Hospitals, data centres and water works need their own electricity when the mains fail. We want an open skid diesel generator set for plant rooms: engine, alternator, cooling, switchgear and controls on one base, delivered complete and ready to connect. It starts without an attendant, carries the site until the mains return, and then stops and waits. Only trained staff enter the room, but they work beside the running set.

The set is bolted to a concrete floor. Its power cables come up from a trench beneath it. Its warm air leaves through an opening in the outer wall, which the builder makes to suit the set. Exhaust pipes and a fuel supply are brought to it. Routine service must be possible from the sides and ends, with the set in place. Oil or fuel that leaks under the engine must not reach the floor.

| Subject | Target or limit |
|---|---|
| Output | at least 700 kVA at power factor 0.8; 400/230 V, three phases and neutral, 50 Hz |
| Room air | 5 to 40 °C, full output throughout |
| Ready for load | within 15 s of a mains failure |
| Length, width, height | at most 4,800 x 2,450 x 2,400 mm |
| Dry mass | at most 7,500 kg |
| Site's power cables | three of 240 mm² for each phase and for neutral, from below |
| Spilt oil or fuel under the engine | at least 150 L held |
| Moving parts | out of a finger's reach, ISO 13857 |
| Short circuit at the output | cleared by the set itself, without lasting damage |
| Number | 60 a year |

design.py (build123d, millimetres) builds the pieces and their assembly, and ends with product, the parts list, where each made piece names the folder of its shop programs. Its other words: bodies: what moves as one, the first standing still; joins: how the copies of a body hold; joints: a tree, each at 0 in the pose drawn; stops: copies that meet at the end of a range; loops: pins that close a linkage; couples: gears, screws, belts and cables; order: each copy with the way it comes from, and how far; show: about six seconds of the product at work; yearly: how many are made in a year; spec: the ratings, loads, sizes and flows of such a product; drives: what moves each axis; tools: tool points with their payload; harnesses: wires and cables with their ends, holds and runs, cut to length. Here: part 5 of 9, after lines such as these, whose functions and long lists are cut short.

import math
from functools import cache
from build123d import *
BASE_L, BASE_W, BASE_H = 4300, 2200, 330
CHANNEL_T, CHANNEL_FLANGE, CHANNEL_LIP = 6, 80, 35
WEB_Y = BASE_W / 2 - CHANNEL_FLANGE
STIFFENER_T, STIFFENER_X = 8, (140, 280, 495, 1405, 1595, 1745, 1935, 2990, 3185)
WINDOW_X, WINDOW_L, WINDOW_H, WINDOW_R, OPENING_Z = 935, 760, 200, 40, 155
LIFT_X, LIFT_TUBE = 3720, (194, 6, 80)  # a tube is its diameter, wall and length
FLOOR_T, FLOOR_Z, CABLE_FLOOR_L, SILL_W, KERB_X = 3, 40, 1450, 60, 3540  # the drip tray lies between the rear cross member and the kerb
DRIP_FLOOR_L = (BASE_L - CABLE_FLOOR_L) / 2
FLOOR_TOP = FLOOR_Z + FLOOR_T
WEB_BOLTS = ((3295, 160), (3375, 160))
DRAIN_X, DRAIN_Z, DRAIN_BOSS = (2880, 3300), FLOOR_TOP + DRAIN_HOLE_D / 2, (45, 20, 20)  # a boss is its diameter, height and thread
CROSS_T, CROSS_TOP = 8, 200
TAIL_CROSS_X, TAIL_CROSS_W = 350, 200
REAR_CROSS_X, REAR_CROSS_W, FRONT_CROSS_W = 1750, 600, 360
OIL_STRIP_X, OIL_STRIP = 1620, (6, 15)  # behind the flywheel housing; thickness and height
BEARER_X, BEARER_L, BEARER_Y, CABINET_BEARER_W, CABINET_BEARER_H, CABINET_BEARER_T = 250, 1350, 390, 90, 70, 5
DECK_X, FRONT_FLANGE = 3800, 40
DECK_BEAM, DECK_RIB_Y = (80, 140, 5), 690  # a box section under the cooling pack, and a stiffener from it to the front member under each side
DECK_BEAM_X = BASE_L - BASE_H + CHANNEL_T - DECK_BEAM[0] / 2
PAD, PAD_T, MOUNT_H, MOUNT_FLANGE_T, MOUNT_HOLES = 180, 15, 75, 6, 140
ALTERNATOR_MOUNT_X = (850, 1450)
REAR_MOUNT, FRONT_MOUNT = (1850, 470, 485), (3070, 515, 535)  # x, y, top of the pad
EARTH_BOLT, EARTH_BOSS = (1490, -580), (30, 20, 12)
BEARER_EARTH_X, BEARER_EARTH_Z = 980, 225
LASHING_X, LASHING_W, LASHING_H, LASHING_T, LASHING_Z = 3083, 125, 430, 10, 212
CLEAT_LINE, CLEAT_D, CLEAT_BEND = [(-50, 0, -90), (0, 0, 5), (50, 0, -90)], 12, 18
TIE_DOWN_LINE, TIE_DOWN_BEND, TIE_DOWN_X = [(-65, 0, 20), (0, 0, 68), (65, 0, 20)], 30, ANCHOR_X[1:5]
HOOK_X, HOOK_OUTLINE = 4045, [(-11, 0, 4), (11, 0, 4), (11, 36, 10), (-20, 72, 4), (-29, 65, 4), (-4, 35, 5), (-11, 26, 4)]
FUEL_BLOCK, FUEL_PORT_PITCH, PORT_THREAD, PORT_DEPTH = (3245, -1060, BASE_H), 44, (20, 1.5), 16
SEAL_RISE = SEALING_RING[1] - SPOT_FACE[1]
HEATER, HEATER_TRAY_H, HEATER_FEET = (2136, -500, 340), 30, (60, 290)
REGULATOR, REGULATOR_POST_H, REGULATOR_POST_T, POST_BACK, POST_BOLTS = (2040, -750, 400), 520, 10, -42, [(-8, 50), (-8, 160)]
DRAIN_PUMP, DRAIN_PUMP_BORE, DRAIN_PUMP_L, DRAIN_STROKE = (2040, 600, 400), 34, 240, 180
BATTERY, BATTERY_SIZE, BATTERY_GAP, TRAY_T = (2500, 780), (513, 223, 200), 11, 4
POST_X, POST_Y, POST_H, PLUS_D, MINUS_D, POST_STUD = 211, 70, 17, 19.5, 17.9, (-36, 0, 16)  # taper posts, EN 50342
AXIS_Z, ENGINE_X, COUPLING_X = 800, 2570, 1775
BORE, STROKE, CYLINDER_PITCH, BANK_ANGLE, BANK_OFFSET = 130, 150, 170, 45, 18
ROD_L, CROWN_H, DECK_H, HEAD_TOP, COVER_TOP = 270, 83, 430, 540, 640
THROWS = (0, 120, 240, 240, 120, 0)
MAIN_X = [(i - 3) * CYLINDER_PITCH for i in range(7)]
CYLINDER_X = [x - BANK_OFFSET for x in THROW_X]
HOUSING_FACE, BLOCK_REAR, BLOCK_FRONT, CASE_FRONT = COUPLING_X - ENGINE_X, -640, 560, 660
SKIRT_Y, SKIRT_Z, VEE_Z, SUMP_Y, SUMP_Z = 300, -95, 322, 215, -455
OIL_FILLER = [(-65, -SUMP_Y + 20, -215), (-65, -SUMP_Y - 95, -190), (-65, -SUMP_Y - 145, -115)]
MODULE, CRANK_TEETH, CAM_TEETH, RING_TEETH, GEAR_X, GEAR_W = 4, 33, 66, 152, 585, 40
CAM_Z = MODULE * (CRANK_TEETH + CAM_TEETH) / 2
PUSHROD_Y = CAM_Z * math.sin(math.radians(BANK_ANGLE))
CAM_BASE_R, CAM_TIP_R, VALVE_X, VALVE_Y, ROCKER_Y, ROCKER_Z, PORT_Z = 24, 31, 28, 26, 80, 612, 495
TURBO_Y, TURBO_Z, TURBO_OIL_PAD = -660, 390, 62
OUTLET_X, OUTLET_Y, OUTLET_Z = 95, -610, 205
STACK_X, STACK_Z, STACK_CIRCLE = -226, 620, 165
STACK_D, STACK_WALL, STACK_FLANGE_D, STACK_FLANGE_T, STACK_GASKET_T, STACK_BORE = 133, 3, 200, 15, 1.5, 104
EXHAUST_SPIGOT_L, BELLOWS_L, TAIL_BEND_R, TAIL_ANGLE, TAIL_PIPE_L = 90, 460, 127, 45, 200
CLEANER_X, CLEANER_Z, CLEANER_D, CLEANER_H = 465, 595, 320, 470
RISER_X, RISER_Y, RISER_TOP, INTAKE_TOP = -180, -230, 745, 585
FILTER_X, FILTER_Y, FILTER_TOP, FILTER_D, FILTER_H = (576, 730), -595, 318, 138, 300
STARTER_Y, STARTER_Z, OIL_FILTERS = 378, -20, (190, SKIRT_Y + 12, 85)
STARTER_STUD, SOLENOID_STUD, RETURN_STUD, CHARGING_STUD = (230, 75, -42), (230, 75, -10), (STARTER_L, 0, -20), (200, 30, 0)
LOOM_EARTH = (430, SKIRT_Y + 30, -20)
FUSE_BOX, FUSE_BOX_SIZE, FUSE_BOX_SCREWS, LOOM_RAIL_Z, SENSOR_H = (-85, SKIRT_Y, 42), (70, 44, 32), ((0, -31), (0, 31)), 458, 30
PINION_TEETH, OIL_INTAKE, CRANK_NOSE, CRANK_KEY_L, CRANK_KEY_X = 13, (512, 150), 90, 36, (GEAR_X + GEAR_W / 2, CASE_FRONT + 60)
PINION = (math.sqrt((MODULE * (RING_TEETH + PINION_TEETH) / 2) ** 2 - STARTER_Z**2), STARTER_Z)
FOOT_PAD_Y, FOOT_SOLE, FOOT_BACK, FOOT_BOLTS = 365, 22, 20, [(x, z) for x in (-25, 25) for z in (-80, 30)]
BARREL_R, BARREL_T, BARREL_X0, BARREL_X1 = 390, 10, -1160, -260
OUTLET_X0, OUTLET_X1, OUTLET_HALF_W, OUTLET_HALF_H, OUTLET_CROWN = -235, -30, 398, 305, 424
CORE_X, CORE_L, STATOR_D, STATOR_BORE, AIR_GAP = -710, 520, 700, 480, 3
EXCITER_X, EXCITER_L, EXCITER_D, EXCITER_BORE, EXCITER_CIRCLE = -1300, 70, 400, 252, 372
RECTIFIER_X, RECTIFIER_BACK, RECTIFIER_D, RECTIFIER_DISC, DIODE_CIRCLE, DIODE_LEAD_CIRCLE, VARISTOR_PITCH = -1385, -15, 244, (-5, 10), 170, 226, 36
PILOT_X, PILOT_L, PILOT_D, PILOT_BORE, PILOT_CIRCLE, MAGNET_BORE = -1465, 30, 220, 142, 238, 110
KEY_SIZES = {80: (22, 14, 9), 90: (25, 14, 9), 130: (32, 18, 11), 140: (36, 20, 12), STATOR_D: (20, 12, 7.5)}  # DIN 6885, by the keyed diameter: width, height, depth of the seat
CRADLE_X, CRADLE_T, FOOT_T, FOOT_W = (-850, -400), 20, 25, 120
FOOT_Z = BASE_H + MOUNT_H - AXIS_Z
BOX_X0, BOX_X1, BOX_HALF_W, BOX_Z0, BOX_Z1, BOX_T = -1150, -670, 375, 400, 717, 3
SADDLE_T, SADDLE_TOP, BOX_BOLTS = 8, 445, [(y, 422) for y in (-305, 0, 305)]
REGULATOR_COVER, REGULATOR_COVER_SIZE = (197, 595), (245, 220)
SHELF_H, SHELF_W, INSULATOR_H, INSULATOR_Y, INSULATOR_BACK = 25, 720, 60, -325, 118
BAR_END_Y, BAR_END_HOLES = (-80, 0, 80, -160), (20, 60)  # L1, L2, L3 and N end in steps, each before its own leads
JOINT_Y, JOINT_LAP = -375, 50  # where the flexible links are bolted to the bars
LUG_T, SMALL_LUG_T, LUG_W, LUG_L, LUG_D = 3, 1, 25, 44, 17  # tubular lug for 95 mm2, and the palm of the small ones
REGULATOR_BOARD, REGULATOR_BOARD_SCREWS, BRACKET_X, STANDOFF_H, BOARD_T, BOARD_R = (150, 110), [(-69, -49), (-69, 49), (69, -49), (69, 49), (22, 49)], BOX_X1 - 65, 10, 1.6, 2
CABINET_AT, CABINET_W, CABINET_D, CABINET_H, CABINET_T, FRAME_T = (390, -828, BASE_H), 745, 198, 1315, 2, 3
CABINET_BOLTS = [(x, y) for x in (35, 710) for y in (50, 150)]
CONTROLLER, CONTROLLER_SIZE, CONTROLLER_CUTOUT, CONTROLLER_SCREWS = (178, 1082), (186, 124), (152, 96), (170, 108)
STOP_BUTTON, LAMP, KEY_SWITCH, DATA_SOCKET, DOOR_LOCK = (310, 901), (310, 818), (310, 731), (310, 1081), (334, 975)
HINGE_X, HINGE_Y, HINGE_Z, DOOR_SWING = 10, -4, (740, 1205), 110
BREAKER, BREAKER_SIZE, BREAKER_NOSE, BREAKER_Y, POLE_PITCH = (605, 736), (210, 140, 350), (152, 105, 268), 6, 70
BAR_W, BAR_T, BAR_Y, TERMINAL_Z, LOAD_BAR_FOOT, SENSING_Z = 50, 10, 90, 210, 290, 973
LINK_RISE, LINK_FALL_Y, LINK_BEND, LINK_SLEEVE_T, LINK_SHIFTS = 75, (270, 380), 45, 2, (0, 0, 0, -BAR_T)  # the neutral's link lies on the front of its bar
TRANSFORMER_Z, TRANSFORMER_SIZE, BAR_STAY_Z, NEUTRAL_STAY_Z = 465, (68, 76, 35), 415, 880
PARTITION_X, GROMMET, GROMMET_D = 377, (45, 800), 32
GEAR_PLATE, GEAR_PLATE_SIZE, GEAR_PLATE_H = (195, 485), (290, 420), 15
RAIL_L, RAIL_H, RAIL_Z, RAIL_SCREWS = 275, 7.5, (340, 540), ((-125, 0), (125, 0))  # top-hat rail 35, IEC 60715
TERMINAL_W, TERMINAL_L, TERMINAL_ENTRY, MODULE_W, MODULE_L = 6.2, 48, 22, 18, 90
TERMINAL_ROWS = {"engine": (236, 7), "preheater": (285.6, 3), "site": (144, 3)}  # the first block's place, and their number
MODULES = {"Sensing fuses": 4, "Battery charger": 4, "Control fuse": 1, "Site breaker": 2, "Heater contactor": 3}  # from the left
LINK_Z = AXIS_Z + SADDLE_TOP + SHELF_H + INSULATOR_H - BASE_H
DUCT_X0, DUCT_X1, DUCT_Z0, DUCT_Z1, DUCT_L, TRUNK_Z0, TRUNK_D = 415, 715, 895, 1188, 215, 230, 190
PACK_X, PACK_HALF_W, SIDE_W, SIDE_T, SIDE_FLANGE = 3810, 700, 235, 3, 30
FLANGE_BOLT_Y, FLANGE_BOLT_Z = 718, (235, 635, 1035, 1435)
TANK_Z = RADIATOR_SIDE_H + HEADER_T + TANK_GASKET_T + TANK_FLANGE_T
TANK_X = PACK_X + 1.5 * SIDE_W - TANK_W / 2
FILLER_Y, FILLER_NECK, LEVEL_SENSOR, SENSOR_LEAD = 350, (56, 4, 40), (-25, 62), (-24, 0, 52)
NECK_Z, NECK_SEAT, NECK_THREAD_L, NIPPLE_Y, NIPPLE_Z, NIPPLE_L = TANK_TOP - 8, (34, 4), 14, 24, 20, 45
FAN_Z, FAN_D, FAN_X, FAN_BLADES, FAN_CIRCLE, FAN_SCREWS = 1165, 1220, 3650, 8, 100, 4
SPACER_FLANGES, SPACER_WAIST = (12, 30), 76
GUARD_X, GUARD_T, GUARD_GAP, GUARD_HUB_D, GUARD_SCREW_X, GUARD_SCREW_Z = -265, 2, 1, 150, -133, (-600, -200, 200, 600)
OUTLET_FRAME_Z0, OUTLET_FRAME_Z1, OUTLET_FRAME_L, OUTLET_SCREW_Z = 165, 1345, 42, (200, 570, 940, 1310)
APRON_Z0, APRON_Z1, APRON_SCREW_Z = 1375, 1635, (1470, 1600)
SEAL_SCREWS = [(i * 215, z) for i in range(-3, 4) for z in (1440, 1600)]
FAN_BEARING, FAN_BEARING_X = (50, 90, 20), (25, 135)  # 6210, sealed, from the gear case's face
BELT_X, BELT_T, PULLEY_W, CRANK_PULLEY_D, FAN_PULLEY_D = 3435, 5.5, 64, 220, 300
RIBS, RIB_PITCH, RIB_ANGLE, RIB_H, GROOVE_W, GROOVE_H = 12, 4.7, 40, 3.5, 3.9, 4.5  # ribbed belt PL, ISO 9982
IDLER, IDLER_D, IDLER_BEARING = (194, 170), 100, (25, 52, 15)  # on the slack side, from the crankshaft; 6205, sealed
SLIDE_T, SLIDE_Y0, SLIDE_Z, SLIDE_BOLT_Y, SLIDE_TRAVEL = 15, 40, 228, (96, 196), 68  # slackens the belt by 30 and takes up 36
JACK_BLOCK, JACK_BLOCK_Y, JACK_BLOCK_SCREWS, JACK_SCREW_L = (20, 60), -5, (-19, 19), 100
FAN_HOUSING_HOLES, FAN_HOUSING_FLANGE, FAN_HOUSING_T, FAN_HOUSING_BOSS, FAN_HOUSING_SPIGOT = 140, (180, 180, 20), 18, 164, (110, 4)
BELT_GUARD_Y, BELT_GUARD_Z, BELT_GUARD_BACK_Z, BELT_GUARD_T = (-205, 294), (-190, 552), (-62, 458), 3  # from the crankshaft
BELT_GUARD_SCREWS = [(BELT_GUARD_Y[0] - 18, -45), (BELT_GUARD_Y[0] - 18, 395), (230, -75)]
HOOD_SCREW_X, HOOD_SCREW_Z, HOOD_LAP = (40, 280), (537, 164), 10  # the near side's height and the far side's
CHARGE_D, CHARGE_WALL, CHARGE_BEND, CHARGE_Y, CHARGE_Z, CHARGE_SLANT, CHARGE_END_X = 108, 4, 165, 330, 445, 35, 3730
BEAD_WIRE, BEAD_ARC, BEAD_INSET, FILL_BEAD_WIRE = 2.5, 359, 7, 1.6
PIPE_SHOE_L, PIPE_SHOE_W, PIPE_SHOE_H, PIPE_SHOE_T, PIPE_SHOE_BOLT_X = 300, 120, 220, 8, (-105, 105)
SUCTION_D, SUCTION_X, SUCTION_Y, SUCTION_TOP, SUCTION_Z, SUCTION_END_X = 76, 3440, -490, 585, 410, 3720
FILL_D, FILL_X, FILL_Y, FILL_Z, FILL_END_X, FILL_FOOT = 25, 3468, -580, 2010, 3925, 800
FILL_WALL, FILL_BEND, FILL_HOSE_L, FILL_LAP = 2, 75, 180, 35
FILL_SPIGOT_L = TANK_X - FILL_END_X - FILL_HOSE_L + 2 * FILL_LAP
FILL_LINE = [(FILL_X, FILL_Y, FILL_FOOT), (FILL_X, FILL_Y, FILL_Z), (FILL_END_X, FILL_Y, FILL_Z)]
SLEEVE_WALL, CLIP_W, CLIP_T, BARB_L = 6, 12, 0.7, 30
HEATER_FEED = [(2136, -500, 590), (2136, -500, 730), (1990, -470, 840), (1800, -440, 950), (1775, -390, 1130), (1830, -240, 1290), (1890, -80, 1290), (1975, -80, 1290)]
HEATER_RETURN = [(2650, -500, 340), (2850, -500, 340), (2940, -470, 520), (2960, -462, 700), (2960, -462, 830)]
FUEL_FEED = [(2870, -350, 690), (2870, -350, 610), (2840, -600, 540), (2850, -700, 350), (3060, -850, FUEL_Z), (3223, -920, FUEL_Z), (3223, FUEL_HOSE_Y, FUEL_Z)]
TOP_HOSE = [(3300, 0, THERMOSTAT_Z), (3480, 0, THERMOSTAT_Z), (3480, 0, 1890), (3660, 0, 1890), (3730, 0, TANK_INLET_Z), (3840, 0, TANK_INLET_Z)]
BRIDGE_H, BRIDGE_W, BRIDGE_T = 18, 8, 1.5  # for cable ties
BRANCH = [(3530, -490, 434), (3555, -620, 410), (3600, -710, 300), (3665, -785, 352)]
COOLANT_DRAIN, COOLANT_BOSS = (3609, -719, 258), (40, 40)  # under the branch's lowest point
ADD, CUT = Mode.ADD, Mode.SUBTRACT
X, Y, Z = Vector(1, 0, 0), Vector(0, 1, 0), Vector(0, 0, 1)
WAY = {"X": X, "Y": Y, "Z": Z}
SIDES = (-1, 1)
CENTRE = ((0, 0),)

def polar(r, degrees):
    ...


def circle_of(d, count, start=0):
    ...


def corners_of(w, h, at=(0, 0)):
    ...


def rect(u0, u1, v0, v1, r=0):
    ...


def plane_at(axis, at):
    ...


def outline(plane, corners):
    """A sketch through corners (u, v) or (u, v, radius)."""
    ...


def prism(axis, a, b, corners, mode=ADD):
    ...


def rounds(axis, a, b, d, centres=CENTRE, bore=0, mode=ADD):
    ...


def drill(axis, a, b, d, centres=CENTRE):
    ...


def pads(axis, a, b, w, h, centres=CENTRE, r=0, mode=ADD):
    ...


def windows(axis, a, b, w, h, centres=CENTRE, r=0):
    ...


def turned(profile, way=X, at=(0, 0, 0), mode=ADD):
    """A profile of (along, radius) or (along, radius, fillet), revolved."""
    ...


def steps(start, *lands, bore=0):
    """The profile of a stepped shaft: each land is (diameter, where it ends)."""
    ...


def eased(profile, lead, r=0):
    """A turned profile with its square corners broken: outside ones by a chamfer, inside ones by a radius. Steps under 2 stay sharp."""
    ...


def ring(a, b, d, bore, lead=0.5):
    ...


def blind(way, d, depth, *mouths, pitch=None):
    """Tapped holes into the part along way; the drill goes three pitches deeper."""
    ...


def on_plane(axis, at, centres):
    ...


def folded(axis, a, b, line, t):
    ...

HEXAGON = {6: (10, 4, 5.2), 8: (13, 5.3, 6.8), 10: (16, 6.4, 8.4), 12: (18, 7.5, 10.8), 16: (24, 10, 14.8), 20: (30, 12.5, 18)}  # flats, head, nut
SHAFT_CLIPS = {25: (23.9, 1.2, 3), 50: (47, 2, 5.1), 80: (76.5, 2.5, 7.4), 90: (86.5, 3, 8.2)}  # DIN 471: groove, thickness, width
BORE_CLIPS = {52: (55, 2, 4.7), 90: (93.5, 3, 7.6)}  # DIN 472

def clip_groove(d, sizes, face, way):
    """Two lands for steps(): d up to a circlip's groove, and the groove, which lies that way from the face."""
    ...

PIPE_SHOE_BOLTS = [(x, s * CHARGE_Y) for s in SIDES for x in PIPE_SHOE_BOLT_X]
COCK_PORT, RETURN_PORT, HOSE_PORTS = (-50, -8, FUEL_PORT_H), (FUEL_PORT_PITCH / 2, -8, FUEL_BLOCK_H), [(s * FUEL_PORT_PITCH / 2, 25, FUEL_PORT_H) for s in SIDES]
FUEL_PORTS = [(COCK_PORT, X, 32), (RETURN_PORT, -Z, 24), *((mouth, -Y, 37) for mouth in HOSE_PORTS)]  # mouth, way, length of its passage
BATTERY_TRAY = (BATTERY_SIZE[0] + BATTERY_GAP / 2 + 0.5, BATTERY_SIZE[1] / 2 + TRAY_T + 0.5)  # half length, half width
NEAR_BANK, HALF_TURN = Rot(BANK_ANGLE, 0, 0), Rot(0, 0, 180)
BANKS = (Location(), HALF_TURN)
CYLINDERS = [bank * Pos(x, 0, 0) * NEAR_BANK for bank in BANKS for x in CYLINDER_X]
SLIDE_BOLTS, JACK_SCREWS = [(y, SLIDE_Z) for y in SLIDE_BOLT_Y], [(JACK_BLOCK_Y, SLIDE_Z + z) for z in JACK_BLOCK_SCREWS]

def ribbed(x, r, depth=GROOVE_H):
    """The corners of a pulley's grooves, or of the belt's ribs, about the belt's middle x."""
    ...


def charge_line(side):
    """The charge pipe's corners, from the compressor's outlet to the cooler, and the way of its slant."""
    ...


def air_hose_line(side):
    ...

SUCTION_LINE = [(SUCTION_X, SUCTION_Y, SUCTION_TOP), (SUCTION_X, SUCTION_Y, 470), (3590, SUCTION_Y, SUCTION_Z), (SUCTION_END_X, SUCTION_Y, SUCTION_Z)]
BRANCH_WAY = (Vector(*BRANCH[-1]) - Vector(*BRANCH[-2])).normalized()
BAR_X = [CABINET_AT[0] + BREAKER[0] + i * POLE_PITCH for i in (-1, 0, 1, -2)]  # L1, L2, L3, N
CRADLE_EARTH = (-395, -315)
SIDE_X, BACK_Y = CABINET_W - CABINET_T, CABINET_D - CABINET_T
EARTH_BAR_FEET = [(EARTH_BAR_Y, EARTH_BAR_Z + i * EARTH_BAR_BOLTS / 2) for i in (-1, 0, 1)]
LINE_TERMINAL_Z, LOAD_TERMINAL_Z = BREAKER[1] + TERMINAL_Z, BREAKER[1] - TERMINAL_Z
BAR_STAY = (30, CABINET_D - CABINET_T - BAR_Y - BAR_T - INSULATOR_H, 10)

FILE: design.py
def make_apron_seal():
    """Rubber sheet that seals against the wall of the engine room."""
    with BuildPart() as part:
        prism("X", 0, 8, rect(-PACK_HALF_W, PACK_HALF_W, APRON_Z0 + 35, APRON_Z1 - 5, 10))
        drill("X", 0, 8, 7, SEAL_SCREWS)
    return part.part


# Fan drive. Origins are on the fan's axis, in the gear case's face.
CASE_X = ENGINE_X + CASE_FRONT
FAN_HOLES, FAN_CAP_HOLES = circle_of(FAN_CIRCLE, FAN_SCREWS), circle_of(28, 3, 90)
FAN_PILOT, FAN_HUB_D, FAN_CAP_T, PULLEY_WEB = 50, 130, 8, (-20, -5)
FAN_FLANGE_X = BELT_X - CASE_X + PULLEY_WEB[0]
FAN_SLEEVE_L = FAN_BEARING_X[1] - FAN_BEARING_X[0] - FAN_BEARING[2]
FAN_SLEEVES = {"inner": (59, FAN_BEARING[0] + 0.3), "outer": (FAN_BEARING[1] - 0.3, 80)}


def make_fan_housing():
    """Both bearings go into one H7 bore from the back, between a lip and a circlip."""
    (_, outside, width), (rear, front), (spigot, depth) = FAN_BEARING, FAN_BEARING_X, FAN_HOUSING_SPIGOT
    seat, flange, end, holes = outside + 0.02, FAN_HOUSING_T + 2, front + width + 5, corners_of(FAN_HOUSING_HOLES, FAN_HOUSING_HOLES)
    with BuildPart() as part:
        with BuildSketch(plane_at("X", 0)):
            RectangleRounded(*FAN_HOUSING_FLANGE)
        extrude(amount=flange, taper=2)
        turned([(flange - 1, 0), (flange - 1, 80), (flange, 80), (flange, 63, 12), (end, 58, 4), (end, 0)])
        turned([(-depth, 0), (-depth, spigot / 2 - 1), (1 - depth, spigot / 2 - 0.05), (0, spigot / 2 - 0.05), (0, 0)])
        turned([(-depth, 0), (-depth, seat / 2 + 1), *steps(3 - depth, *clip_groove(seat, BORE_CLIPS[outside], rear, -1), (seat, front + width), (outside - 10, end))[1:]], mode=CUT)
        drill("X", 0, flange, 13.5, holes)
        rounds("X", FAN_HOUSING_T, flange, 2 * FAN_HOUSING_HOLES, bore=FAN_HOUSING_BOSS, mode=CUT)
    return part.part


def make_fan_sleeve(d, bore):
    with BuildPart() as part:
        turned(ring(0, FAN_SLEEVE_L, d, bore))
    return part.part


def make_fan_shaft(stock=0):
    (bore, _, width), (rear, front) = FAN_BEARING, FAN_BEARING_X
    seat = bore + 0.015 + stock  # k5
    with BuildPart() as part:
        turned(eased(steps(rear + 0.5, (seat, front + width), (60, FAN_FLANGE_X - 20), (FAN_HUB_D, FAN_FLANGE_X), (FAN_PILOT - 0.06, FAN_FLANGE_X + 30)), 1, 0.8))
        blind(X, 8, 20, *on_plane("X", rear + 0.5, FAN_CAP_HOLES))
        drill("X", FAN_FLANGE_X - 20, FAN_FLANGE_X, 12, FAN_HOLES)
    return part.part


def make_fan_shaft_cap():
    with BuildPart() as part:
        rounds("X", -FAN_CAP_T, 0, 60)
        drill("X", -FAN_CAP_T, 0, 9, FAN_CAP_HOLES)
    return part.part


def make_fan_pulley():
    r, w, bore, (a, b) = FAN_PULLEY_D / 2, PULLEY_W / 2, FAN_PILOT / 2, PULLEY_WEB
    with BuildPart() as part:
        turned([(a + 1, bore), (a, bore + 1), (a, r - 18, 5), (-w, r - 16), (-w, r - 1), (1 - w, r), *ribbed(0, r), (w - 1, r), (w, r - 1), (w, r - 17), (b, r - 18, 5), (b, bore)])
        drill("X", a, b, 13.5, FAN_HOLES)
    return part.part


def make_fan_spacer():
    """Unscrewed at its rear flange, it slides forward with the fan, and the belt passes through the gap."""
    length, (rear, front), r, waist = FAN_X - BELT_X - PULLEY_WEB[1], SPACER_FLANGES, FAN_HUB_D / 2, SPACER_WAIST / 2
    with BuildPart() as part:
        turned(eased([(0, FAN_PILOT / 2), (0, r), (length, r), (length, 30), (length + 8, 30), (length + 8, 20), (20, 20), (20, FAN_PILOT / 2)], 1, 0.6))
        turned(rect(rear, length - front, waist, r + 1), mode=CUT)
        drill("X", 0, rear, 13.5, FAN_HOLES)
        drill("X", length - front, length, 12, FAN_HOLES)
    return part.part


def make_idler_slide():
    """Two bolts clamp it to the gear case once the jack screw has tightened the belt. Its origin is on the crankshaft."""
    y, z = IDLER
    with BuildPart() as part:
        prism("X", 0, SLIDE_T, [(SLIDE_Y0, SLIDE_Z + 27, 8), (SLIDE_Y0, SLIDE_Z - 27, 8), (y - 25, z - 40, 20), (y + 58, z - 40, 20), (y + 58, SLIDE_Z + 27, 8)])
        windows("X", 0, SLIDE_T, SLIDE_TRAVEL + 13.5, 13.5, SLIDE_BOLTS, 6.5)
        drill("X", 0, SLIDE_T, 30.6, [IDLER])
    return part.part


def make_idler_post():
    (bore, _, width), belt = IDLER_BEARING, BELT_X - CASE_X
    seat = bore - 0.02  # g6: the outer rings turn
    with BuildPart() as part:
        turned(eased(steps(3, (30, SLIDE_T), (45, belt - PULLEY_W / 2 - 5), (31, belt - width), *clip_groove(seat, SHAFT_CLIPS[bore], belt + width, 1), (seat, belt + width + 5)), 1, 0.5))
    return part.part


def make_idler_pulley():
    (_, outside, width), r, w = IDLER_BEARING, IDLER_D / 2, PULLEY_W / 2
    seat = outside - 0.025  # N7
    with BuildPart() as part:
        turned([(-w, 0), (-w, r - 1), (1 - w, r), *ribbed(0, r), (w - 1, r), (w, r - 1), (w, 0)])
        turned([*steps(-w, (outside - 6, -width), *clip_groove(seat, BORE_CLIPS[outside], width, 1), (seat, w - 3))[:-1], (w, seat / 2 + 1), (w, 0)], mode=CUT)
    return part.part


def make_jack_block():
    side, length = JACK_BLOCK
    with BuildPart() as part:
        pads("X", 0, side, side, length)
        drill("X", 0, side, 9, [(0, z) for z in JACK_BLOCK_SCREWS])
        drill("Y", -side, side, 10, [(side / 2, 0)])
    return part.part


def blade_section(chord, thick, edge=2):
    """Two arcs between blunt edges."""
    with BuildSketch() as section:
        with BuildLine():
            for s in SIDES:
                ThreePointArc((-chord / 2, s * edge / 2), (0, s * thick / 2), (chord / 2, s * edge / 2))
                Line((s * chord / 2, -edge / 2), (s * chord / 2, edge / 2))
        make_face()
    return section.sketch


def make_fan():
    """Turning with the crankshaft, right-handed about +x, it pushes the air toward +x."""
    with BuildPart() as blade:
        for r, chord, thick, angle in ((150, 110, 22, 42), (300, 190, 16, 32), (FAN_D / 2 - 6, 170, 8, 20)):
            with BuildSketch(Plane.XY.offset(r)):
                with Locations(Pos(10, 0) * Rot(0, 0, 90 - angle)):
                    add(blade_section(chord, thick))
        loft(ruled=True)
    with BuildPart() as part:
        turned([(1, 30.05), (0, 31), (0, 140), (-35, 140), (-35, 185), (55, 185), (55, 140), (10, 140), (10, 30.05)])
        with Locations(*[Rot(360 * i / FAN_BLADES + 20, 0, 0) for i in range(FAN_BLADES)]):
            add(blade.part)
        drill("X", 0, 10, 13.5, FAN_HOLES)
    return part.part


def make_fan_belt():
    wheels = [(Vector(0, *at), d / 2) for at, d in (((0, 0), CRANK_PULLEY_D), (IDLER, IDLER_D), ((0, FAN_Z - AXIS_Z), FAN_PULLEY_D))]
    spans = list(zip(wheels, wheels[1:] + wheels[:1]))
    outs = [(q - p).normalized().rotate(Axis.X, -math.degrees(math.acos((r - s) / (q - p).length))) for (p, r), (q, s) in spans]
    r, w = CRANK_PULLEY_D / 2, RIBS * RIB_PITCH / 2
    with BuildPart() as part:
        with BuildLine() as path:
            for ((p, a), (q, b)), out, onward in zip(spans, outs, outs[1:] + outs[:1]):
                span = Line(p + out * a, q + out * b)
                TangentArc(span @ 1, q + onward * b, tangent=span % 1)
        sweep(outline(Plane((0, 0, 0), x_dir=X, z_dir=X.cross(outs[0])), [(-w, r + BELT_T), (-w, r), *ribbed(0, r, RIB_H), (w, r), (w, r + BELT_T)]), path.wire())
    return part.part


BELT_GUARD_L = PACK_X + GUARD_X - 10 - CASE_X
NEAR_HOOD_SCREWS, FAR_HOOD_SCREWS = ([(x, z) for x in HOOD_SCREW_X] for z in HOOD_SCREW_Z)


def make_belt_guard_side():
    """Pieces of the belt guard have their origin on the crankshaft, in the gear case's face."""
    y, t = BELT_GUARD_Y[0], BELT_GUARD_T
    with BuildPart() as part:
        folded("Z", *BELT_GUARD_Z, [(BELT_GUARD_L, y), (0, y), (0, y - 30)], t)
        drill("X", 0, t, 9, BELT_GUARD_SCREWS[:2])
        drill("Y", y - t, y, 6.6, NEAR_HOOD_SCREWS)
        windows("Y", y - t, y, 200, 8, [(BELT_GUARD_L / 2, sum(BELT_GUARD_Z) / 2 + 40 * i) for i in range(-7, 8)])
    return part.part


def make_belt_guard_tray():
    """The guard's floor and lower far side. Its back closes the opening under the gear case."""
    (near, far), z, t = BELT_GUARD_Y, BELT_GUARD_Z[0], BELT_GUARD_T
    with BuildPart() as part:
        folded("X", 2 * t + 1, BELT_GUARD_L, [(near, z), (far, z), (far, HOOD_SCREW_Z[1] + HOOD_LAP)], t)
        folded("Y", near, far - 3 * t, [(0, BELT_GUARD_BACK_Z[0]), (0, z), (BELT_GUARD_L, z)], t)
        drill("X", 0, t, 9, BELT_GUARD_SCREWS[2:])
        drill("Y", far - t, far, 6, FAR_HOOD_SCREWS)
    return part.part


def make_belt_guard_hood():
    """Held by four screws, it slides off to the far side and lays open the tensioner, the belt and the spacer's screws."""
    near, far, z, t = BELT_GUARD_Y[0], BELT_GUARD_Y[1] + BELT_GUARD_T, BELT_GUARD_Z[1], BELT_GUARD_T
    with BuildPart() as part:
        folded("X", 2 * t + 1, BELT_GUARD_L, [(far, HOOD_SCREW_Z[1] - HOOD_LAP), (far, z), (near, z), (near, HOOD_SCREW_Z[0] - HOOD_LAP)], t)
        folded("Y", near + 3 * t, far - 3 * t, [(BELT_GUARD_L, z), (0, z), (0, BELT_GUARD_BACK_Z[1])], t)
        drill("Y", near, near + t, 6, NEAR_HOOD_SCREWS)
        drill("Y", far - t, far, 6.6, FAR_HOOD_SCREWS)
    return part.part


# ================================================================ Where each copy stands

ENGINE, ALTERNATOR, CABINET = Pos(ENGINE_X, 0, AXIS_Z), Pos(COUPLING_X, 0, AXIS_Z), Pos(*CABINET_AT)
PACK, SHROUD, FAN_DRIVE = Pos(PACK_X, 0, BASE_H), Pos(PACK_X, 0, FAN_Z), Pos(CASE_X, 0, FAN_Z)
COOLER, RADIATOR, PACK_FRONT = (PACK * Pos(k * SIDE_W, 0, 0) for k in (0.5, 1.5, 2))
TANK, AT_BREAKER = RADIATOR * Pos(0, 0, TANK_Z), CABINET * Pos(BREAKER[0], 0, BREAKER[1])
AT_NECK = RADIATOR * Pos(0, FILLER_Y, NECK_Z)
HALVES = (Location(), Rot(180, 0, 0))


def facing(way, *points, on=Location()):
    """Places whose z points that way: a screw's head, a nut's free face."""
    return [on * Plane(Vector(*p), z_dir=way).location for p in points]


def along(axis, s, at, centres, on=Location()):
    """Places on the plane square to the axis, for the centres of a drilling."""
    return facing(WAY[axis] * s, *on_plane(axis, at, centres), on=on)


def key_place(shaft, x):
    return Pos(x, 0, shaft / 2 - KEY_SIZES[shaft][2])


def in_channel(xs):
    return [Pos(x, s * WEB_Y, 0) * turn for s, turn in zip(SIDES, BANKS) for x in xs]


def under(mounts):
    return [at * Pos(0, 0, (CROSS_TOP - PAD_T - at.position.Z) / 2) * Rot(0, turn, 0) for at in mounts for turn in (0, 180)]


def hose_clips(line, inset=BARB_L / 2):
    ends = [(Vector(*a), (Vector(*b) - Vector(*a)).normalized()) for a, b in (line[:2], line[:-3:-1])]
    return [facing(way, end + way * inset)[0] for end, way in ends]


def sleeve_clips(sleeves, length):
    return [sleeve * Pos(0, 0, z) for sleeve in sleeves for z in (14, length - 14)]


def running_gear():
    """For each cylinder: its crank pin, its gudgeon pin and its axis."""
    for cylinder in CYLINDERS:
        x, axis = cylinder.position.X, cylinder.z_axis.direction
        pin = Vector(0, *polar(STROKE / 2, 90 - THROWS[round(x / CYLINDER_PITCH + 2.5)]))
        height = pin.dot(axis) + math.sqrt(ROD_L**2 - pin.cross(axis).length ** 2)
        centre = Vector(ENGINE_X + x, 0, AXIS_Z)
        yield centre + pin, centre + axis * height, axis


RUNNING_GEAR = list(running_gear())
MOUNTS = [Pos(x, s * y, z) * turn for x, y, z in (*((x, BEARER_Y, BASE_H) for x in ALTERNATOR_MOUNT_X), REAR_MOUNT, FRONT_MOUNT) for s, turn in zip(SIDES, BANKS)]
MOUNT_TOPS = [mount * Pos(0, 0, MOUNT_H) for mount in MOUNTS]
AT_FUEL, AT_BATTERY = Pos(*FUEL_BLOCK), Pos(*BATTERY, CROSS_TOP)
BATTERIES = [AT_BATTERY * turn * Pos((BATTERY_SIZE[0] + BATTERY_GAP) / 2, 0, TRAY_T) for turn in BANKS]
AT_COCK = AT_FUEL * Pos(*COCK_PORT) * Pos(-SEAL_RISE, 0, 0)
AT_COOLANT_COCK = Plane(Vector(*COOLANT_DRAIN) - Z * SEAL_RISE, x_dir=Z, z_dir=-X).location
FUEL_SEATS = [facing(-way, Vector(*mouth) - way * SEAL_RISE, on=AT_FUEL)[0] for mouth, way, _ in FUEL_PORTS]
DRAIN_SEATS = [p for at in in_channel(DRAIN_X) for p in facing(-Y, (0, -CHANNEL_T - DRAIN_BOSS[1] - SEAL_RISE, DRAIN_Z), on=at)]
HEADS, BOTH_BANKS = [ENGINE * c for c in CYLINDERS], [ENGINE * bank for bank in BANKS]
TURBOS = [bank * Pos(0, TURBO_Y, TURBO_Z) for bank in BOTH_BANKS]
STACKS = [bank * Pos(STACK_X, TURBO_Y, STACK_Z + STACK_GASKET_T) for bank in BOTH_BANKS]
AT_TAIL = Pos(STACKS[1].position + Z * BELLOWS_L)
AT_CASE, AT_IDLER = Pos(CASE_X, 0, AXIS_Z), Pos(BELT_X, IDLER[0], AXIS_Z + IDLER[1])
AT_STARTER, AT_CHARGING = ENGINE * Pos(BLOCK_REAR, STARTER_Y, STARTER_Z), Pos(CASE_X, 380, AXIS_Z + 60)
OUTLETS = [bank * Pos(OUTLET_X, OUTLET_Y, OUTLET_Z) for bank in BOTH_BANKS]
HUMPS = [facing(slant, knee + slant * 50)[0] for _, knee, _, _, slant in map(charge_line, SIDES)]
CHARGE_SLEEVES = along("X", 1, CHARGE_END_X - 40, [(s * CHARGE_Y, CHARGE_Z) for s in SIDES])
SUCTION_SLEEVES = facing(Z, (SUCTION_X, SUCTION_Y, SUCTION_TOP - 30)) + facing(X, (SUCTION_END_X - 30, SUCTION_Y, SUCTION_Z))
BRANCH_SLEEVE = facing(BRANCH_WAY, Vector(*BRANCH[-1]) - BRANCH_WAY * 35)
FILL_HOSES = facing(Z, (FILL_X, FILL_Y, FILL_FOOT + FILL_LAP - FILL_HOSE_L)) + facing(X, (FILL_END_X - FILL_LAP, FILL_Y, FILL_Z))
COOLER_SIDES, RADIATOR_SIDES = ([at * turn * Pos(0, -PACK_HALF_W, 0) for turn in BANKS] for at in (COOLER, RADIATOR))
SHROUD_HALVES = [SHROUD * half for half in HALVES]
FLANGE_BOLTS = [(s * FLANGE_BOLT_Y, z) for s in SIDES for z in FLANGE_BOLT_Z]
AT_CORE, AT_EXCITER, AT_RECTIFIER, AT_PILOT = (ALTERNATOR * Pos(x, 0, 0) for x in (CORE_X, EXCITER_X, RECTIFIER_X, PILOT_X))
GRILLES = [ALTERNATOR * Pos((OUTLET_X0 + OUTLET_X1) / 2, 0, 0) * turn * Pos(0, -OUTLET_HALF_W, 0) for turn in BANKS]
BAR_ENDS = [Pos(x, end - back, BASE_H + LINK_Z) for x, end in zip(BAR_X, BAR_END_Y) for back in BAR_END_HOLES]
AT_REGULATOR = ALTERNATOR * Pos(BRACKET_X, *REGULATOR_COVER)
ON_SHELF = ALTERNATOR * Pos(BOX_X0, 0, SADDLE_TOP + SHELF_H)
BOX_BRIDGES = [AT_REGULATOR * Plane((0, 20, 0), x_dir=-Z, z_dir=-X).location, ALTERNATOR * Plane((BOX_X0 + 250, 130, SADDLE_TOP + SHELF_H), x_dir=-X).location,
               AT_REGULATOR * Plane((0, -45, 0), x_dir=-Z, z_dir=-X).location, ALTERNATOR * Rot(-30, 0, 0) * Pos(BARREL_X0 + 70, 0, BARREL_R - BARREL_T) * HALVES[1]]
HINGES = [CABINET * Pos(HINGE_X, HINGE_Y, z) for z in HINGE_Z]
AT_LOCK = CABINET * Plane((DOOR_LOCK[0], 0, DOOR_LOCK[1]), x_dir=X, z_dir=-Y).location
AT_CONTROLLER, AT_DUCT = CABINET * Pos(CONTROLLER[0], 0, CONTROLLER[1]), CABINET * Pos((DUCT_X0 + DUCT_X1) / 2, CABINET_D, DUCT_Z0)
AT_OUTLET = PACK_FRONT * Pos(0, 0, (OUTLET_FRAME_Z0 + OUTLET_FRAME_Z1) / 2)

SECOND_LUG = LUG_T + HEXAGON[10][2]  # at the starter the fuse box's feed lies on the battery cable's nut, under a nut of its own
ENGINE_LUG_NUTS = (facing(X, *(Vector(*STARTER_STUD) + X * (under + LUG_T) for under in (0, SECOND_LUG)), on=AT_STARTER)
                   + facing(Y, Vector(*LOOM_EARTH) + Y * SMALL_LUG_T, on=ENGINE) + facing(X, Vector(*RETURN_STUD) + X * LUG_T, on=AT_STARTER))
POST_STUDS = [at * Pos(POST_X, s * POST_Y, BATTERY_SIZE[2]) * Pos(*POST_STUD) for at in BATTERIES for s in SIDES]
BATTERY_LUGS = [Plane(at.position, x_dir=-out, z_dir=up).location for at, out, up in (
    *zip(POST_STUDS, (-X, -X - Y, X - Y, X), [Z] * 4), (AT_STARTER * Pos(*STARTER_STUD), -Z, X), (AT_STARTER * Pos(*RETURN_STUD), -Z, X))]
PLATE_Y, NEUTRAL_X = BACK_Y - GEAR_PLATE_H, BAR_X[3] - CABINET_AT[0]
INSULATORS = [Pos(x, y, AXIS_Z + SADDLE_TOP + SHELF_H) for x, end in zip(BAR_X, BAR_END_Y) for y in (INSULATOR_Y, end - INSULATOR_BACK)]
BAR_STAYS = [*((x - CABINET_AT[0], BAR_STAY_Z) for x in BAR_X), (NEUTRAL_X, NEUTRAL_STAY_Z)]
INSULATORS += along("Y", -1, BACK_Y - BAR_STAY[1], BAR_STAYS, CABINET)
LINK_JOINTS = [Pos(x, JOINT_Y + shift, BASE_H + LINK_Z) for x, shift in zip(BAR_X, LINK_SHIFTS)] + along("Y", -1, BAR_Y + BAR_T, [(NEUTRAL_X, LINE_TERMINAL_Z)], CABINET)
PALM_JOINTS = [*((x - CABINET_AT[0], LOAD_BAR_FOOT + z) for x in BAR_X for z in BAR_END_HOLES), (NEUTRAL_X, LOAD_TERMINAL_Z)]
BASE_EARTHS = [Pos(*EARTH_BOLT, CROSS_TOP), *facing(-Y, (BEARER_EARTH_X, -BEARER_Y - PAD / 2, BEARER_EARTH_Z))]
AT_LEVEL_SENSOR = TANK * Plane((LEVEL_SENSOR[0], -PACK_HALF_W, LEVEL_SENSOR[1]), x_dir=X, z_dir=-Y).location
RAILS = [CABINET * Plane((GEAR_PLATE[0], PLATE_Y, z), x_dir=X, z_dir=-Y).location for z in RAIL_Z]
MODULE_EDGES = [(sum(list(MODULES.values())[:i]) - sum(MODULES.values()) / 2) * MODULE_W for i in range(len(MODULES) + 1)]
AT_MODULE = {name: [RAILS[1] * Pos((a + b) / 2, 0, RAIL_H)] for name, a, b in zip(MODULES, MODULE_EDGES, MODULE_EDGES[1:])}
END_STOP_X = sorted({round(x + i * TERMINAL_W - GEAR_PLATE[0], 1) for x, count in TERMINAL_ROWS.values() for i in (-1, count)})
EARTH_STUDS = [facing(way, at, on=CABINET)[0] for way, at in ((X, (CABINET_T, 90, 1230)), (-Y, (100, PLATE_Y, 385)), (Y, (75, CABINET_T, 1230)))]  # on the shell, the gear plate and the door
DOOR_BRIDGES = [CABINET * Plane((x, CABINET_T, z), x_dir=-Z, z_dir=Y).location for x, z in ((64, 930), (255, 945), (255, 860), (255, 775))]
CABINET_BRIDGES = [CABINET * Plane(at, x_dir=way, z_dir=out).location for at, way, out in (
    ((255, BACK_Y, 790), X, -Y),
    *(((PARTITION_X, 150, z), -Z, -X) for z in (700, 500)),
    *(((x, PLATE_Y, z), -X, -Y) for z in (645, 425) for x in (300, 212)),
    ((PARTITION_X + CABINET_T, GROMMET[0], 510), -Z, X),
    ((PARTITION_X + CABINET_T, GROMMET[0], 915), Z, X))]
LOW_BRIDGES = [Plane(at, x_dir=way, z_dir=out).location for at, way, out in (
    ((1150, -BEARER_Y - FOOT_W / 2, AXIS_Z + FOOT_Z + FOOT_T / 2), X, -Y),
    ((620, -BEARER_Y, BASE_H - PAD_T), -Y, Z),
    *(((x, PAD / 2 - BEARER_Y, 260), -X, Y) for x in (950, 1400)),
    ((1680, 150, CROSS_TOP), -Y, Z),
    *(((REAR_MOUNT[0] + s * 62, 5 - PAD / 2 - REAR_MOUNT[1], 255), Z, -Y) for s in SIDES))]
SEAM_X, SEAM_Y, COIL_Z = PACK_X + SIDE_W, -PACK_HALF_W - SIDE_FLANGE, 2020
PACK_BRIDGE = Plane((SEAM_X - SIDE_T, SEAM_Y + BRIDGE_W / 2, COIL_Z), x_dir=Z, z_dir=-X).location
ENGINE_BRIDGES = [Plane(at, x_dir=-Z, z_dir=Y).location for at in ((HEATER_FEED[-1][0] + 35, 125, 1270), (REAR_MOUNT[0], FOOT_PAD_Y - 8, AXIS_Z + 140))]
ENGINE_BRIDGES += [ENGINE * Plane(at, x_dir=way, z_dir=out).location for at, way, out in (
    ((-400, 220, INTAKE_TOP), -X, Z),
    ((-590, *polar(DECK_H, 90 - BANK_ANGLE)), Y - Z, Y + Z),
    *(((x, SKIRT_Y, 65), X, Y) for x in (-440, -255)),
    *(((x, SUMP_Y, -150), X, Y) for x in (20, 250, 480)),
    ((CASE_FRONT, 420, -45), Y, X))]
SENSORS = [facing(way, at, on=ENGINE)[0] for way, at in ((Y, (REAR_MOUNT[0] - ENGINE_X + 35, FOOT_PAD_Y - 8, 165)), (Y, (-255, SKIRT_Y + 12, 105)), (-X, (BLOCK_FRONT - 10, 0, 570)))]  # speed, oil pressure, coolant temperature

PLACES = {
    # Base
    "Near channel": [Pos(0, -WEB_Y, 0)],
    "Far channel": [Pos(0, WEB_Y, 0)],
    "Stiffener": in_channel(STIFFENER_X),
    "End cap": in_channel([STIFFENER_T / 2]),
    "End strip": in_channel([15]),
    "Window rim": [at * Pos(0, -CHANNEL_T, OPENING_Z) for at in in_channel([WINDOW_X])],
    "Lifting sleeve": [p for at in in_channel([LIFT_X]) for p in facing(Y, (0, -2 * CHANNEL_T, OPENING_Z), on=at)],
    "Drain boss": [p for at in in_channel(DRAIN_X) for p in facing(-Y, (0, -CHANNEL_T, DRAIN_Z), on=at)],
    "Drain plug": DRAIN_SEATS,
    "Sealing ring": DRAIN_SEATS + FUEL_SEATS + facing(-Z, AT_COOLANT_COCK.position),
    "Site earth bolt": along("Y", -1, -WEB_Y - CHANNEL_T, WEB_BOLTS),
    "Site earth nut": along("Y", 1, -WEB_Y, WEB_BOLTS),
    "Rear member": [Location()],
    "Front member": [Pos(BASE_L, 0, 0) * HALF_TURN],
    "Tail cross member": [Pos(TAIL_CROSS_X, 0, FLOOR_TOP)],
    "Rear cross member": [Pos(REAR_CROSS_X, 0, FLOOR_TOP)],
    "Front cross member": [Pos(FRONT_MOUNT[0], 0, FLOOR_TOP)],
    "Oil strip": [Pos(OIL_STRIP_X, 0, CROSS_TOP)],
    "Sill": [*(Pos(x, 0, 0) for x in (45, CABLE_FLOOR_L, CABLE_FLOOR_L + DRIP_FLOOR_L, BASE_L - 45)), Pos(KERB_X, 0, FLOOR_TOP + SILL_W / 2) * Rot(0, 90, 0)],
    "Cable floor": [Pos(0, 0, FLOOR_Z)],
    "Drip floor": [Pos(CABLE_FLOOR_L + i * DRIP_FLOOR_L, 0, FLOOR_Z) for i in range(2)],
    "Alternator bearer": [Pos(BEARER_X, s * BEARER_Y, CROSS_TOP) for s in SIDES],
    "Cabinet bearer": [Pos(CABINET_AT[0] + x, -WEB_Y, BASE_H - CABINET_BEARER_H) for x, _ in CABINET_BOLTS[::2]],
    "Radiator deck": [Pos(DECK_X, 0, BASE_H)],
    "Deck beam": [Pos(DECK_BEAM_X, 0, BASE_H - CHANNEL_T)],
    "Deck rib": [Plane((BASE_L - BASE_H, s * DECK_RIB_Y, BASE_H), x_dir=Y, z_dir=X).location for s in SIDES],
    "Rear pedestal half": under(MOUNTS[4:6]),
    "Front pedestal half": under(MOUNTS[6:]),
    "Mount pad": MOUNTS,
    "Mount": MOUNTS,
    "Mount bolt": [p for at in MOUNTS for p in along("Z", 1, MOUNT_FLANGE_T, corners_of(MOUNT_HOLES, MOUNT_HOLES), at)] + along("Z", 1, CROSS_TOP + PIPE_SHOE_T, PIPE_SHOE_BOLTS, Pos(FRONT_MOUNT[0], 0, 0)),
    "Lashing plate": [Pos(LASHING_X, -BASE_W / 2, LASHING_Z)],
    "Lashing cleat": [Pos(LASHING_X, -BASE_W / 2 - LASHING_T - 6, LASHING_Z + LASHING_H)],
    "Tie-down loop": [at * Pos(0, -CHANNEL_T - CLEAT_D / 2, 0) for at in in_channel(TIE_DOWN_X)],
    "Lashing hook": [Pos(HOOK_X, -BASE_W / 2, BASE_H - CHANNEL_LIP)],
    "Lashing lug": [Pos(LASHING_X - LASHING_W / 2, -BASE_W / 2, BASE_H - CHANNEL_LIP)],
    "Earth boss": BASE_EARTHS + along("X", -1, SIDE_X, EARTH_BAR_FEET, CABINET),
    "Bond bolt": [at * Pos(0, 0, EARTH_BOSS[1] + LUG_T) for at in BASE_EARTHS] + facing(X, *((x + CRADLE_T / 2 + LUG_T, *CRADLE_EARTH) for x in CRADLE_X), on=ALTERNATOR),
    "Tie bridge": LOW_BRIDGES + [PACK_BRIDGE],
    "Heater tray": [Pos(*HEATER[:2], CROSS_TOP)],
    "Preheater": [Pos(*HEATER)],
    "Preheater pump": [Pos(*HEATER)],
    "Preheater bolt": along("Z", 1, CROSS_TOP + HEATER_TRAY_H + 6, [(HEATER[0] + x, HEATER[1] + s * 75) for x in HEATER_FEET for s in SIDES]),
    "Regulator post": [Pos(x + POST_BACK, y, CROSS_TOP) for x, y, _ in (REGULATOR, DRAIN_PUMP)],
    "Oil regulator": [Pos(*REGULATOR)],
    "Sight glass": [Pos(*REGULATOR)],
    "Drain pump": [Pos(*DRAIN_PUMP)],
    "Drain plunger": [Pos(*DRAIN_PUMP)],
    "Regulator bolt": [p for at in (REGULATOR, DRAIN_PUMP) for p in along("X", -1, POST_BACK - REGULATOR_POST_T, POST_BOLTS, Pos(*at))],
    "Fuel block": [AT_FUEL],
    "Hose tail": FUEL_SEATS[2:],
    "Fuel cock": [AT_COCK],
    "Fuel cock lever": [AT_COCK * Pos(-35, 0, 0)],
    "Fuel coupling": [Pos(FUEL_SEATS[1].position)],
    "Battery tray": [AT_BATTERY],
    "Battery stop": [AT_BATTERY * turn * Pos(BATTERY_TRAY[0], 0, 0) for turn in BANKS],
    "Battery": BATTERIES,
    "Plus clamp": [at * Pos(POST_X, -POST_Y, BATTERY_SIZE[2]) for at in BATTERIES],
    "Minus clamp": [at * Pos(POST_X, POST_Y, BATTERY_SIZE[2]) for at in BATTERIES],
    "Battery lug": BATTERY_LUGS,
    "Lug nut": [at * Pos(0, 0, LUG_T) for at in POST_STUDS] + ENGINE_LUG_NUTS,
    "Battery clamp": [AT_BATTERY * Pos(0, 0, TRAY_T + BATTERY_SIZE[2])],
    "Battery bolt": along("Z", 1, TRAY_T + BATTERY_SIZE[2] + 6, [(0, s * 70) for s in SIDES], AT_BATTERY),
    "Battery nut": along("Z", -1, 0, [(0, s * 70) for s in SIDES], AT_BATTERY),
    # Engine
    "Cylinder block": [ENGINE],
    "Main cap": [ENGINE * Pos(x, 0, 0) for x in MAIN_X],
    "Main shell": [ENGINE * Pos(x, 0, 0) for x in MAIN_X],
    "Liner": HEADS,
    "Crankshaft": [ENGINE],
    "Crank key": [ENGINE * key_place(CRANK_NOSE, x) for x in CRANK_KEY_X],
    "Connecting rod": [Plane(pin, x_dir=X, z_dir=eye - pin).location for pin, eye, _ in RUNNING_GEAR],
    "Piston": [Plane(eye, x_dir=X, z_dir=axis).location for _, eye, axis in RUNNING_GEAR],
    "Camshaft": [ENGINE * Pos(0, 0, CAM_Z)],
    "Crank gear": [ENGINE * Pos(GEAR_X, 0, 0)],
    "Cam gear": [ENGINE * Pos(GEAR_X, 0, CAM_Z)],
    "Cylinder head": HEADS,
    "Valve pair": [head * Pos(s * VALVE_X, 0, 0) for head in HEADS for s in SIDES],
    "Rocker": [head * Pos(s * VALVE_X, ROCKER_Y, ROCKER_Z) for head in HEADS for s in SIDES],
    "Pushrod": [head * Pos(s * VALVE_X, PUSHROD_Y, 0) for head in HEADS for s in SIDES],
    "Injector": HEADS,
    "Injection pump": [bank * Pos(x, 0, 0) for bank in BOTH_BANKS for x in CYLINDER_X],
    "Rocker cover": HEADS,
    "Breather": [bank * Pos(CYLINDER_X[3], 0, 0) for bank in BOTH_BANKS],
    "Sump": [ENGINE],
    "Oil filler cap": facing(Vector(*OIL_FILLER[2]) - Vector(*OIL_FILLER[1]), OIL_FILLER[2], on=ENGINE),
    "Oil pump": [ENGINE * Pos(BLOCK_FRONT, 0, 0)],
    "Oil pick-up": [ENGINE],
    "Front crank seal": along("X", -1, CASE_FRONT, CENTRE, ENGINE),
    "Rear crank seal": along("X", 1, BLOCK_REAR - 20, CENTRE, ENGINE),
    "Flywheel housing": [ALTERNATOR],
    "Flywheel": [ALTERNATOR],
    "Starter ring": [ENGINE * Pos(BLOCK_REAR - 45, 0, 0)],
    "Starter": [AT_STARTER],
    "Starter pinion": [ENGINE * Pos(BLOCK_REAR, *PINION)],
    "Lifting bracket": [ENGINE],
    "Gear case": [ENGINE],
    "Crank pulley": [AT_CASE],
    "Front foot": MOUNT_TOPS[6:],
    "Exhaust manifold": BOTH_BANKS,
    "Near intake manifold": BOTH_BANKS[:1],
    "Far intake manifold": BOTH_BANKS[1:],
    "Turbine housing": TURBOS,
    "Turbo centre": TURBOS,
    "Turbo drain": TURBOS,
    "Turbo rotor": TURBOS,
    "Compressor housing": TURBOS,
    "Intake elbow": TURBOS,
    "Service indicator": [at * Pos(330, -10, 100) for at in TURBOS],
    "Air cleaner": [bank * Pos(CLEANER_X, TURBO_Y, CLEANER_Z) for bank in BOTH_BANKS],
    "Exhaust elbow": TURBOS,
    "Control unit": [ENGINE * Pos(0, 0, INTAKE_TOP)],
    "Filter head": [ENGINE],
    "Oil filter head": [ENGINE * Pos(*OIL_FILTERS)],
    "Filter": [ENGINE * Pos(x, FILTER_Y, FILTER_TOP) for x in FILTER_X] + [ENGINE * Pos(*OIL_FILTERS) * Pos(s * 74, 105, 0) for s in SIDES],
    "Oil cooler": [AT_CASE],
    "Coolant pump": [AT_CASE],
    "Thermostat housing": [ENGINE],
    "Charging alternator": [AT_CHARGING],
    "Feed pump": [ENGINE],
    "Leak-off line": [ENGINE * Pos(BLOCK_FRONT + 20, -490, 60)],
    "Spill hose": [ENGINE],
    "Preheater elbow": [ENGINE],
    "Harness bridge": ENGINE_BRIDGES,
    "Loom rail": [ENGINE],
    "Sensor": SENSORS,
    # On the engine
    "Rear foot": MOUNT_TOPS[4:6],
    "Rear foot bolt": [p for s in SIDES for p in along("Y", s, s * (FOOT_PAD_Y + FOOT_BACK), FOOT_BOLTS, Pos(REAR_MOUNT[0], 0, AXIS_Z))],
    "Fuse box": [ENGINE * Pos(*FUSE_BOX)],
    "Fuse box screw": along("Y", 1, 4, FUSE_BOX_SCREWS, ENGINE * Pos(*FUSE_BOX)),
    "Solenoid nut": facing(X, Vector(*SOLENOID_STUD) + X * SMALL_LUG_T, on=AT_STARTER),
    "Charging nut": facing(X, Vector(*CHARGING_STUD) + X * 2 * SMALL_LUG_T, on=AT_CHARGING),
    "Foot bolt": [at * Pos(0, 0, FOOT_T) for at in MOUNT_TOPS[:4]] + [at * Pos(0, 0, FOOT_SOLE) for at in MOUNT_TOPS[4:]],
    "Exhaust gasket": [at * Pos(0, 0, -STACK_GASKET_T) for at in STACKS],
    "Exhaust spigot": [STACKS[0] * Pos(0, 0, BELLOWS_L)],
    "Exhaust bellows": STACKS,
    "Tail bend": [AT_TAIL],
    "Tail pipe": [AT_TAIL * Pos(-TAIL_BEND_R, 0, 0) * Rot(0, -TAIL_ANGLE, 0) * Pos(TAIL_BEND_R, 0, 0)],
    "Exhaust bolt": [p for at in STACKS for p in along("Z", 1, STACK_FLANGE_T, circle_of(STACK_CIRCLE, 4, 45), at)],
    "Charge elbow": OUTLETS,
    "V-band": OUTLETS,
    "Near charge pipe": [Pos((HUMPS[0] * Pos(0, 0, 70)).position)],
    "Far charge pipe": [Pos((HUMPS[1] * Pos(0, 0, 70)).position)],
    "Pipe bead": [p for hump, sleeve in zip(HUMPS, CHARGE_SLEEVES) for p in (hump * Pos(0, 0, 70 + BEAD_INSET), sleeve * Pos(0, 0, 40 - BEAD_INSET))],
    "Pipe shoe": [Pos(FRONT_MOUNT[0], s * CHARGE_Y, CROSS_TOP) for s in SIDES],
    "Hump hose": HUMPS,
    "Charge sleeve": CHARGE_SLEEVES,
    "Charge clip": sleeve_clips(HUMPS, 110) + [at * HALF_TURN for at in sleeve_clips(CHARGE_SLEEVES, 90)],
    "Air hose": [Pos(*air_hose_line(s)[0]) for s in SIDES],
    "Air hose clip": [at for s in SIDES for inset in (18, 50) for at in hose_clips(air_hose_line(s), inset)],
    "Suction pipe": [Pos(*SUCTION_LINE[0])],
    "Coolant cock": [AT_COOLANT_COCK],
    "Coolant cock lever": [AT_COOLANT_COCK * Pos(-35, 0, 0) * Rot(0, 0, 90)],
    "Suction sleeve": SUCTION_SLEEVES,
    "Suction clip": [at * HALF_TURN for at in sleeve_clips(SUCTION_SLEEVES, 70)],
    "Branch hose": BRANCH_SLEEVE,
    "Branch clip": sleeve_clips(BRANCH_SLEEVE, 130)[:1],
    "Top hose": [Pos(*TOP_HOSE[0])],
    "Top hose clip": hose_clips(TOP_HOSE),
    "Fill pipe": [Pos(*FILL_LINE[0])],
    "Fill bead": facing(Z, (FILL_X, FILL_Y, FILL_FOOT + BEAD_INSET)) + facing(X, *((x, FILL_Y, FILL_Z) for x in (FILL_END_X - BEAD_INSET, TANK_X - FILL_SPIGOT_L + BEAD_INSET))),
    "Fill hose": FILL_HOSES,
    "Fill hose clip": sleeve_clips(FILL_HOSES, FILL_HOSE_L),
    "Heater feed hose": [Pos(*HEATER_FEED[0])],
    "Heater return hose": [Pos(*HEATER_RETURN[0])],
    "Heater hose clip": hose_clips(HEATER_FEED) + hose_clips(HEATER_RETURN),
    "Fuel feed hose": [Pos(*FUEL_FEED[0])],
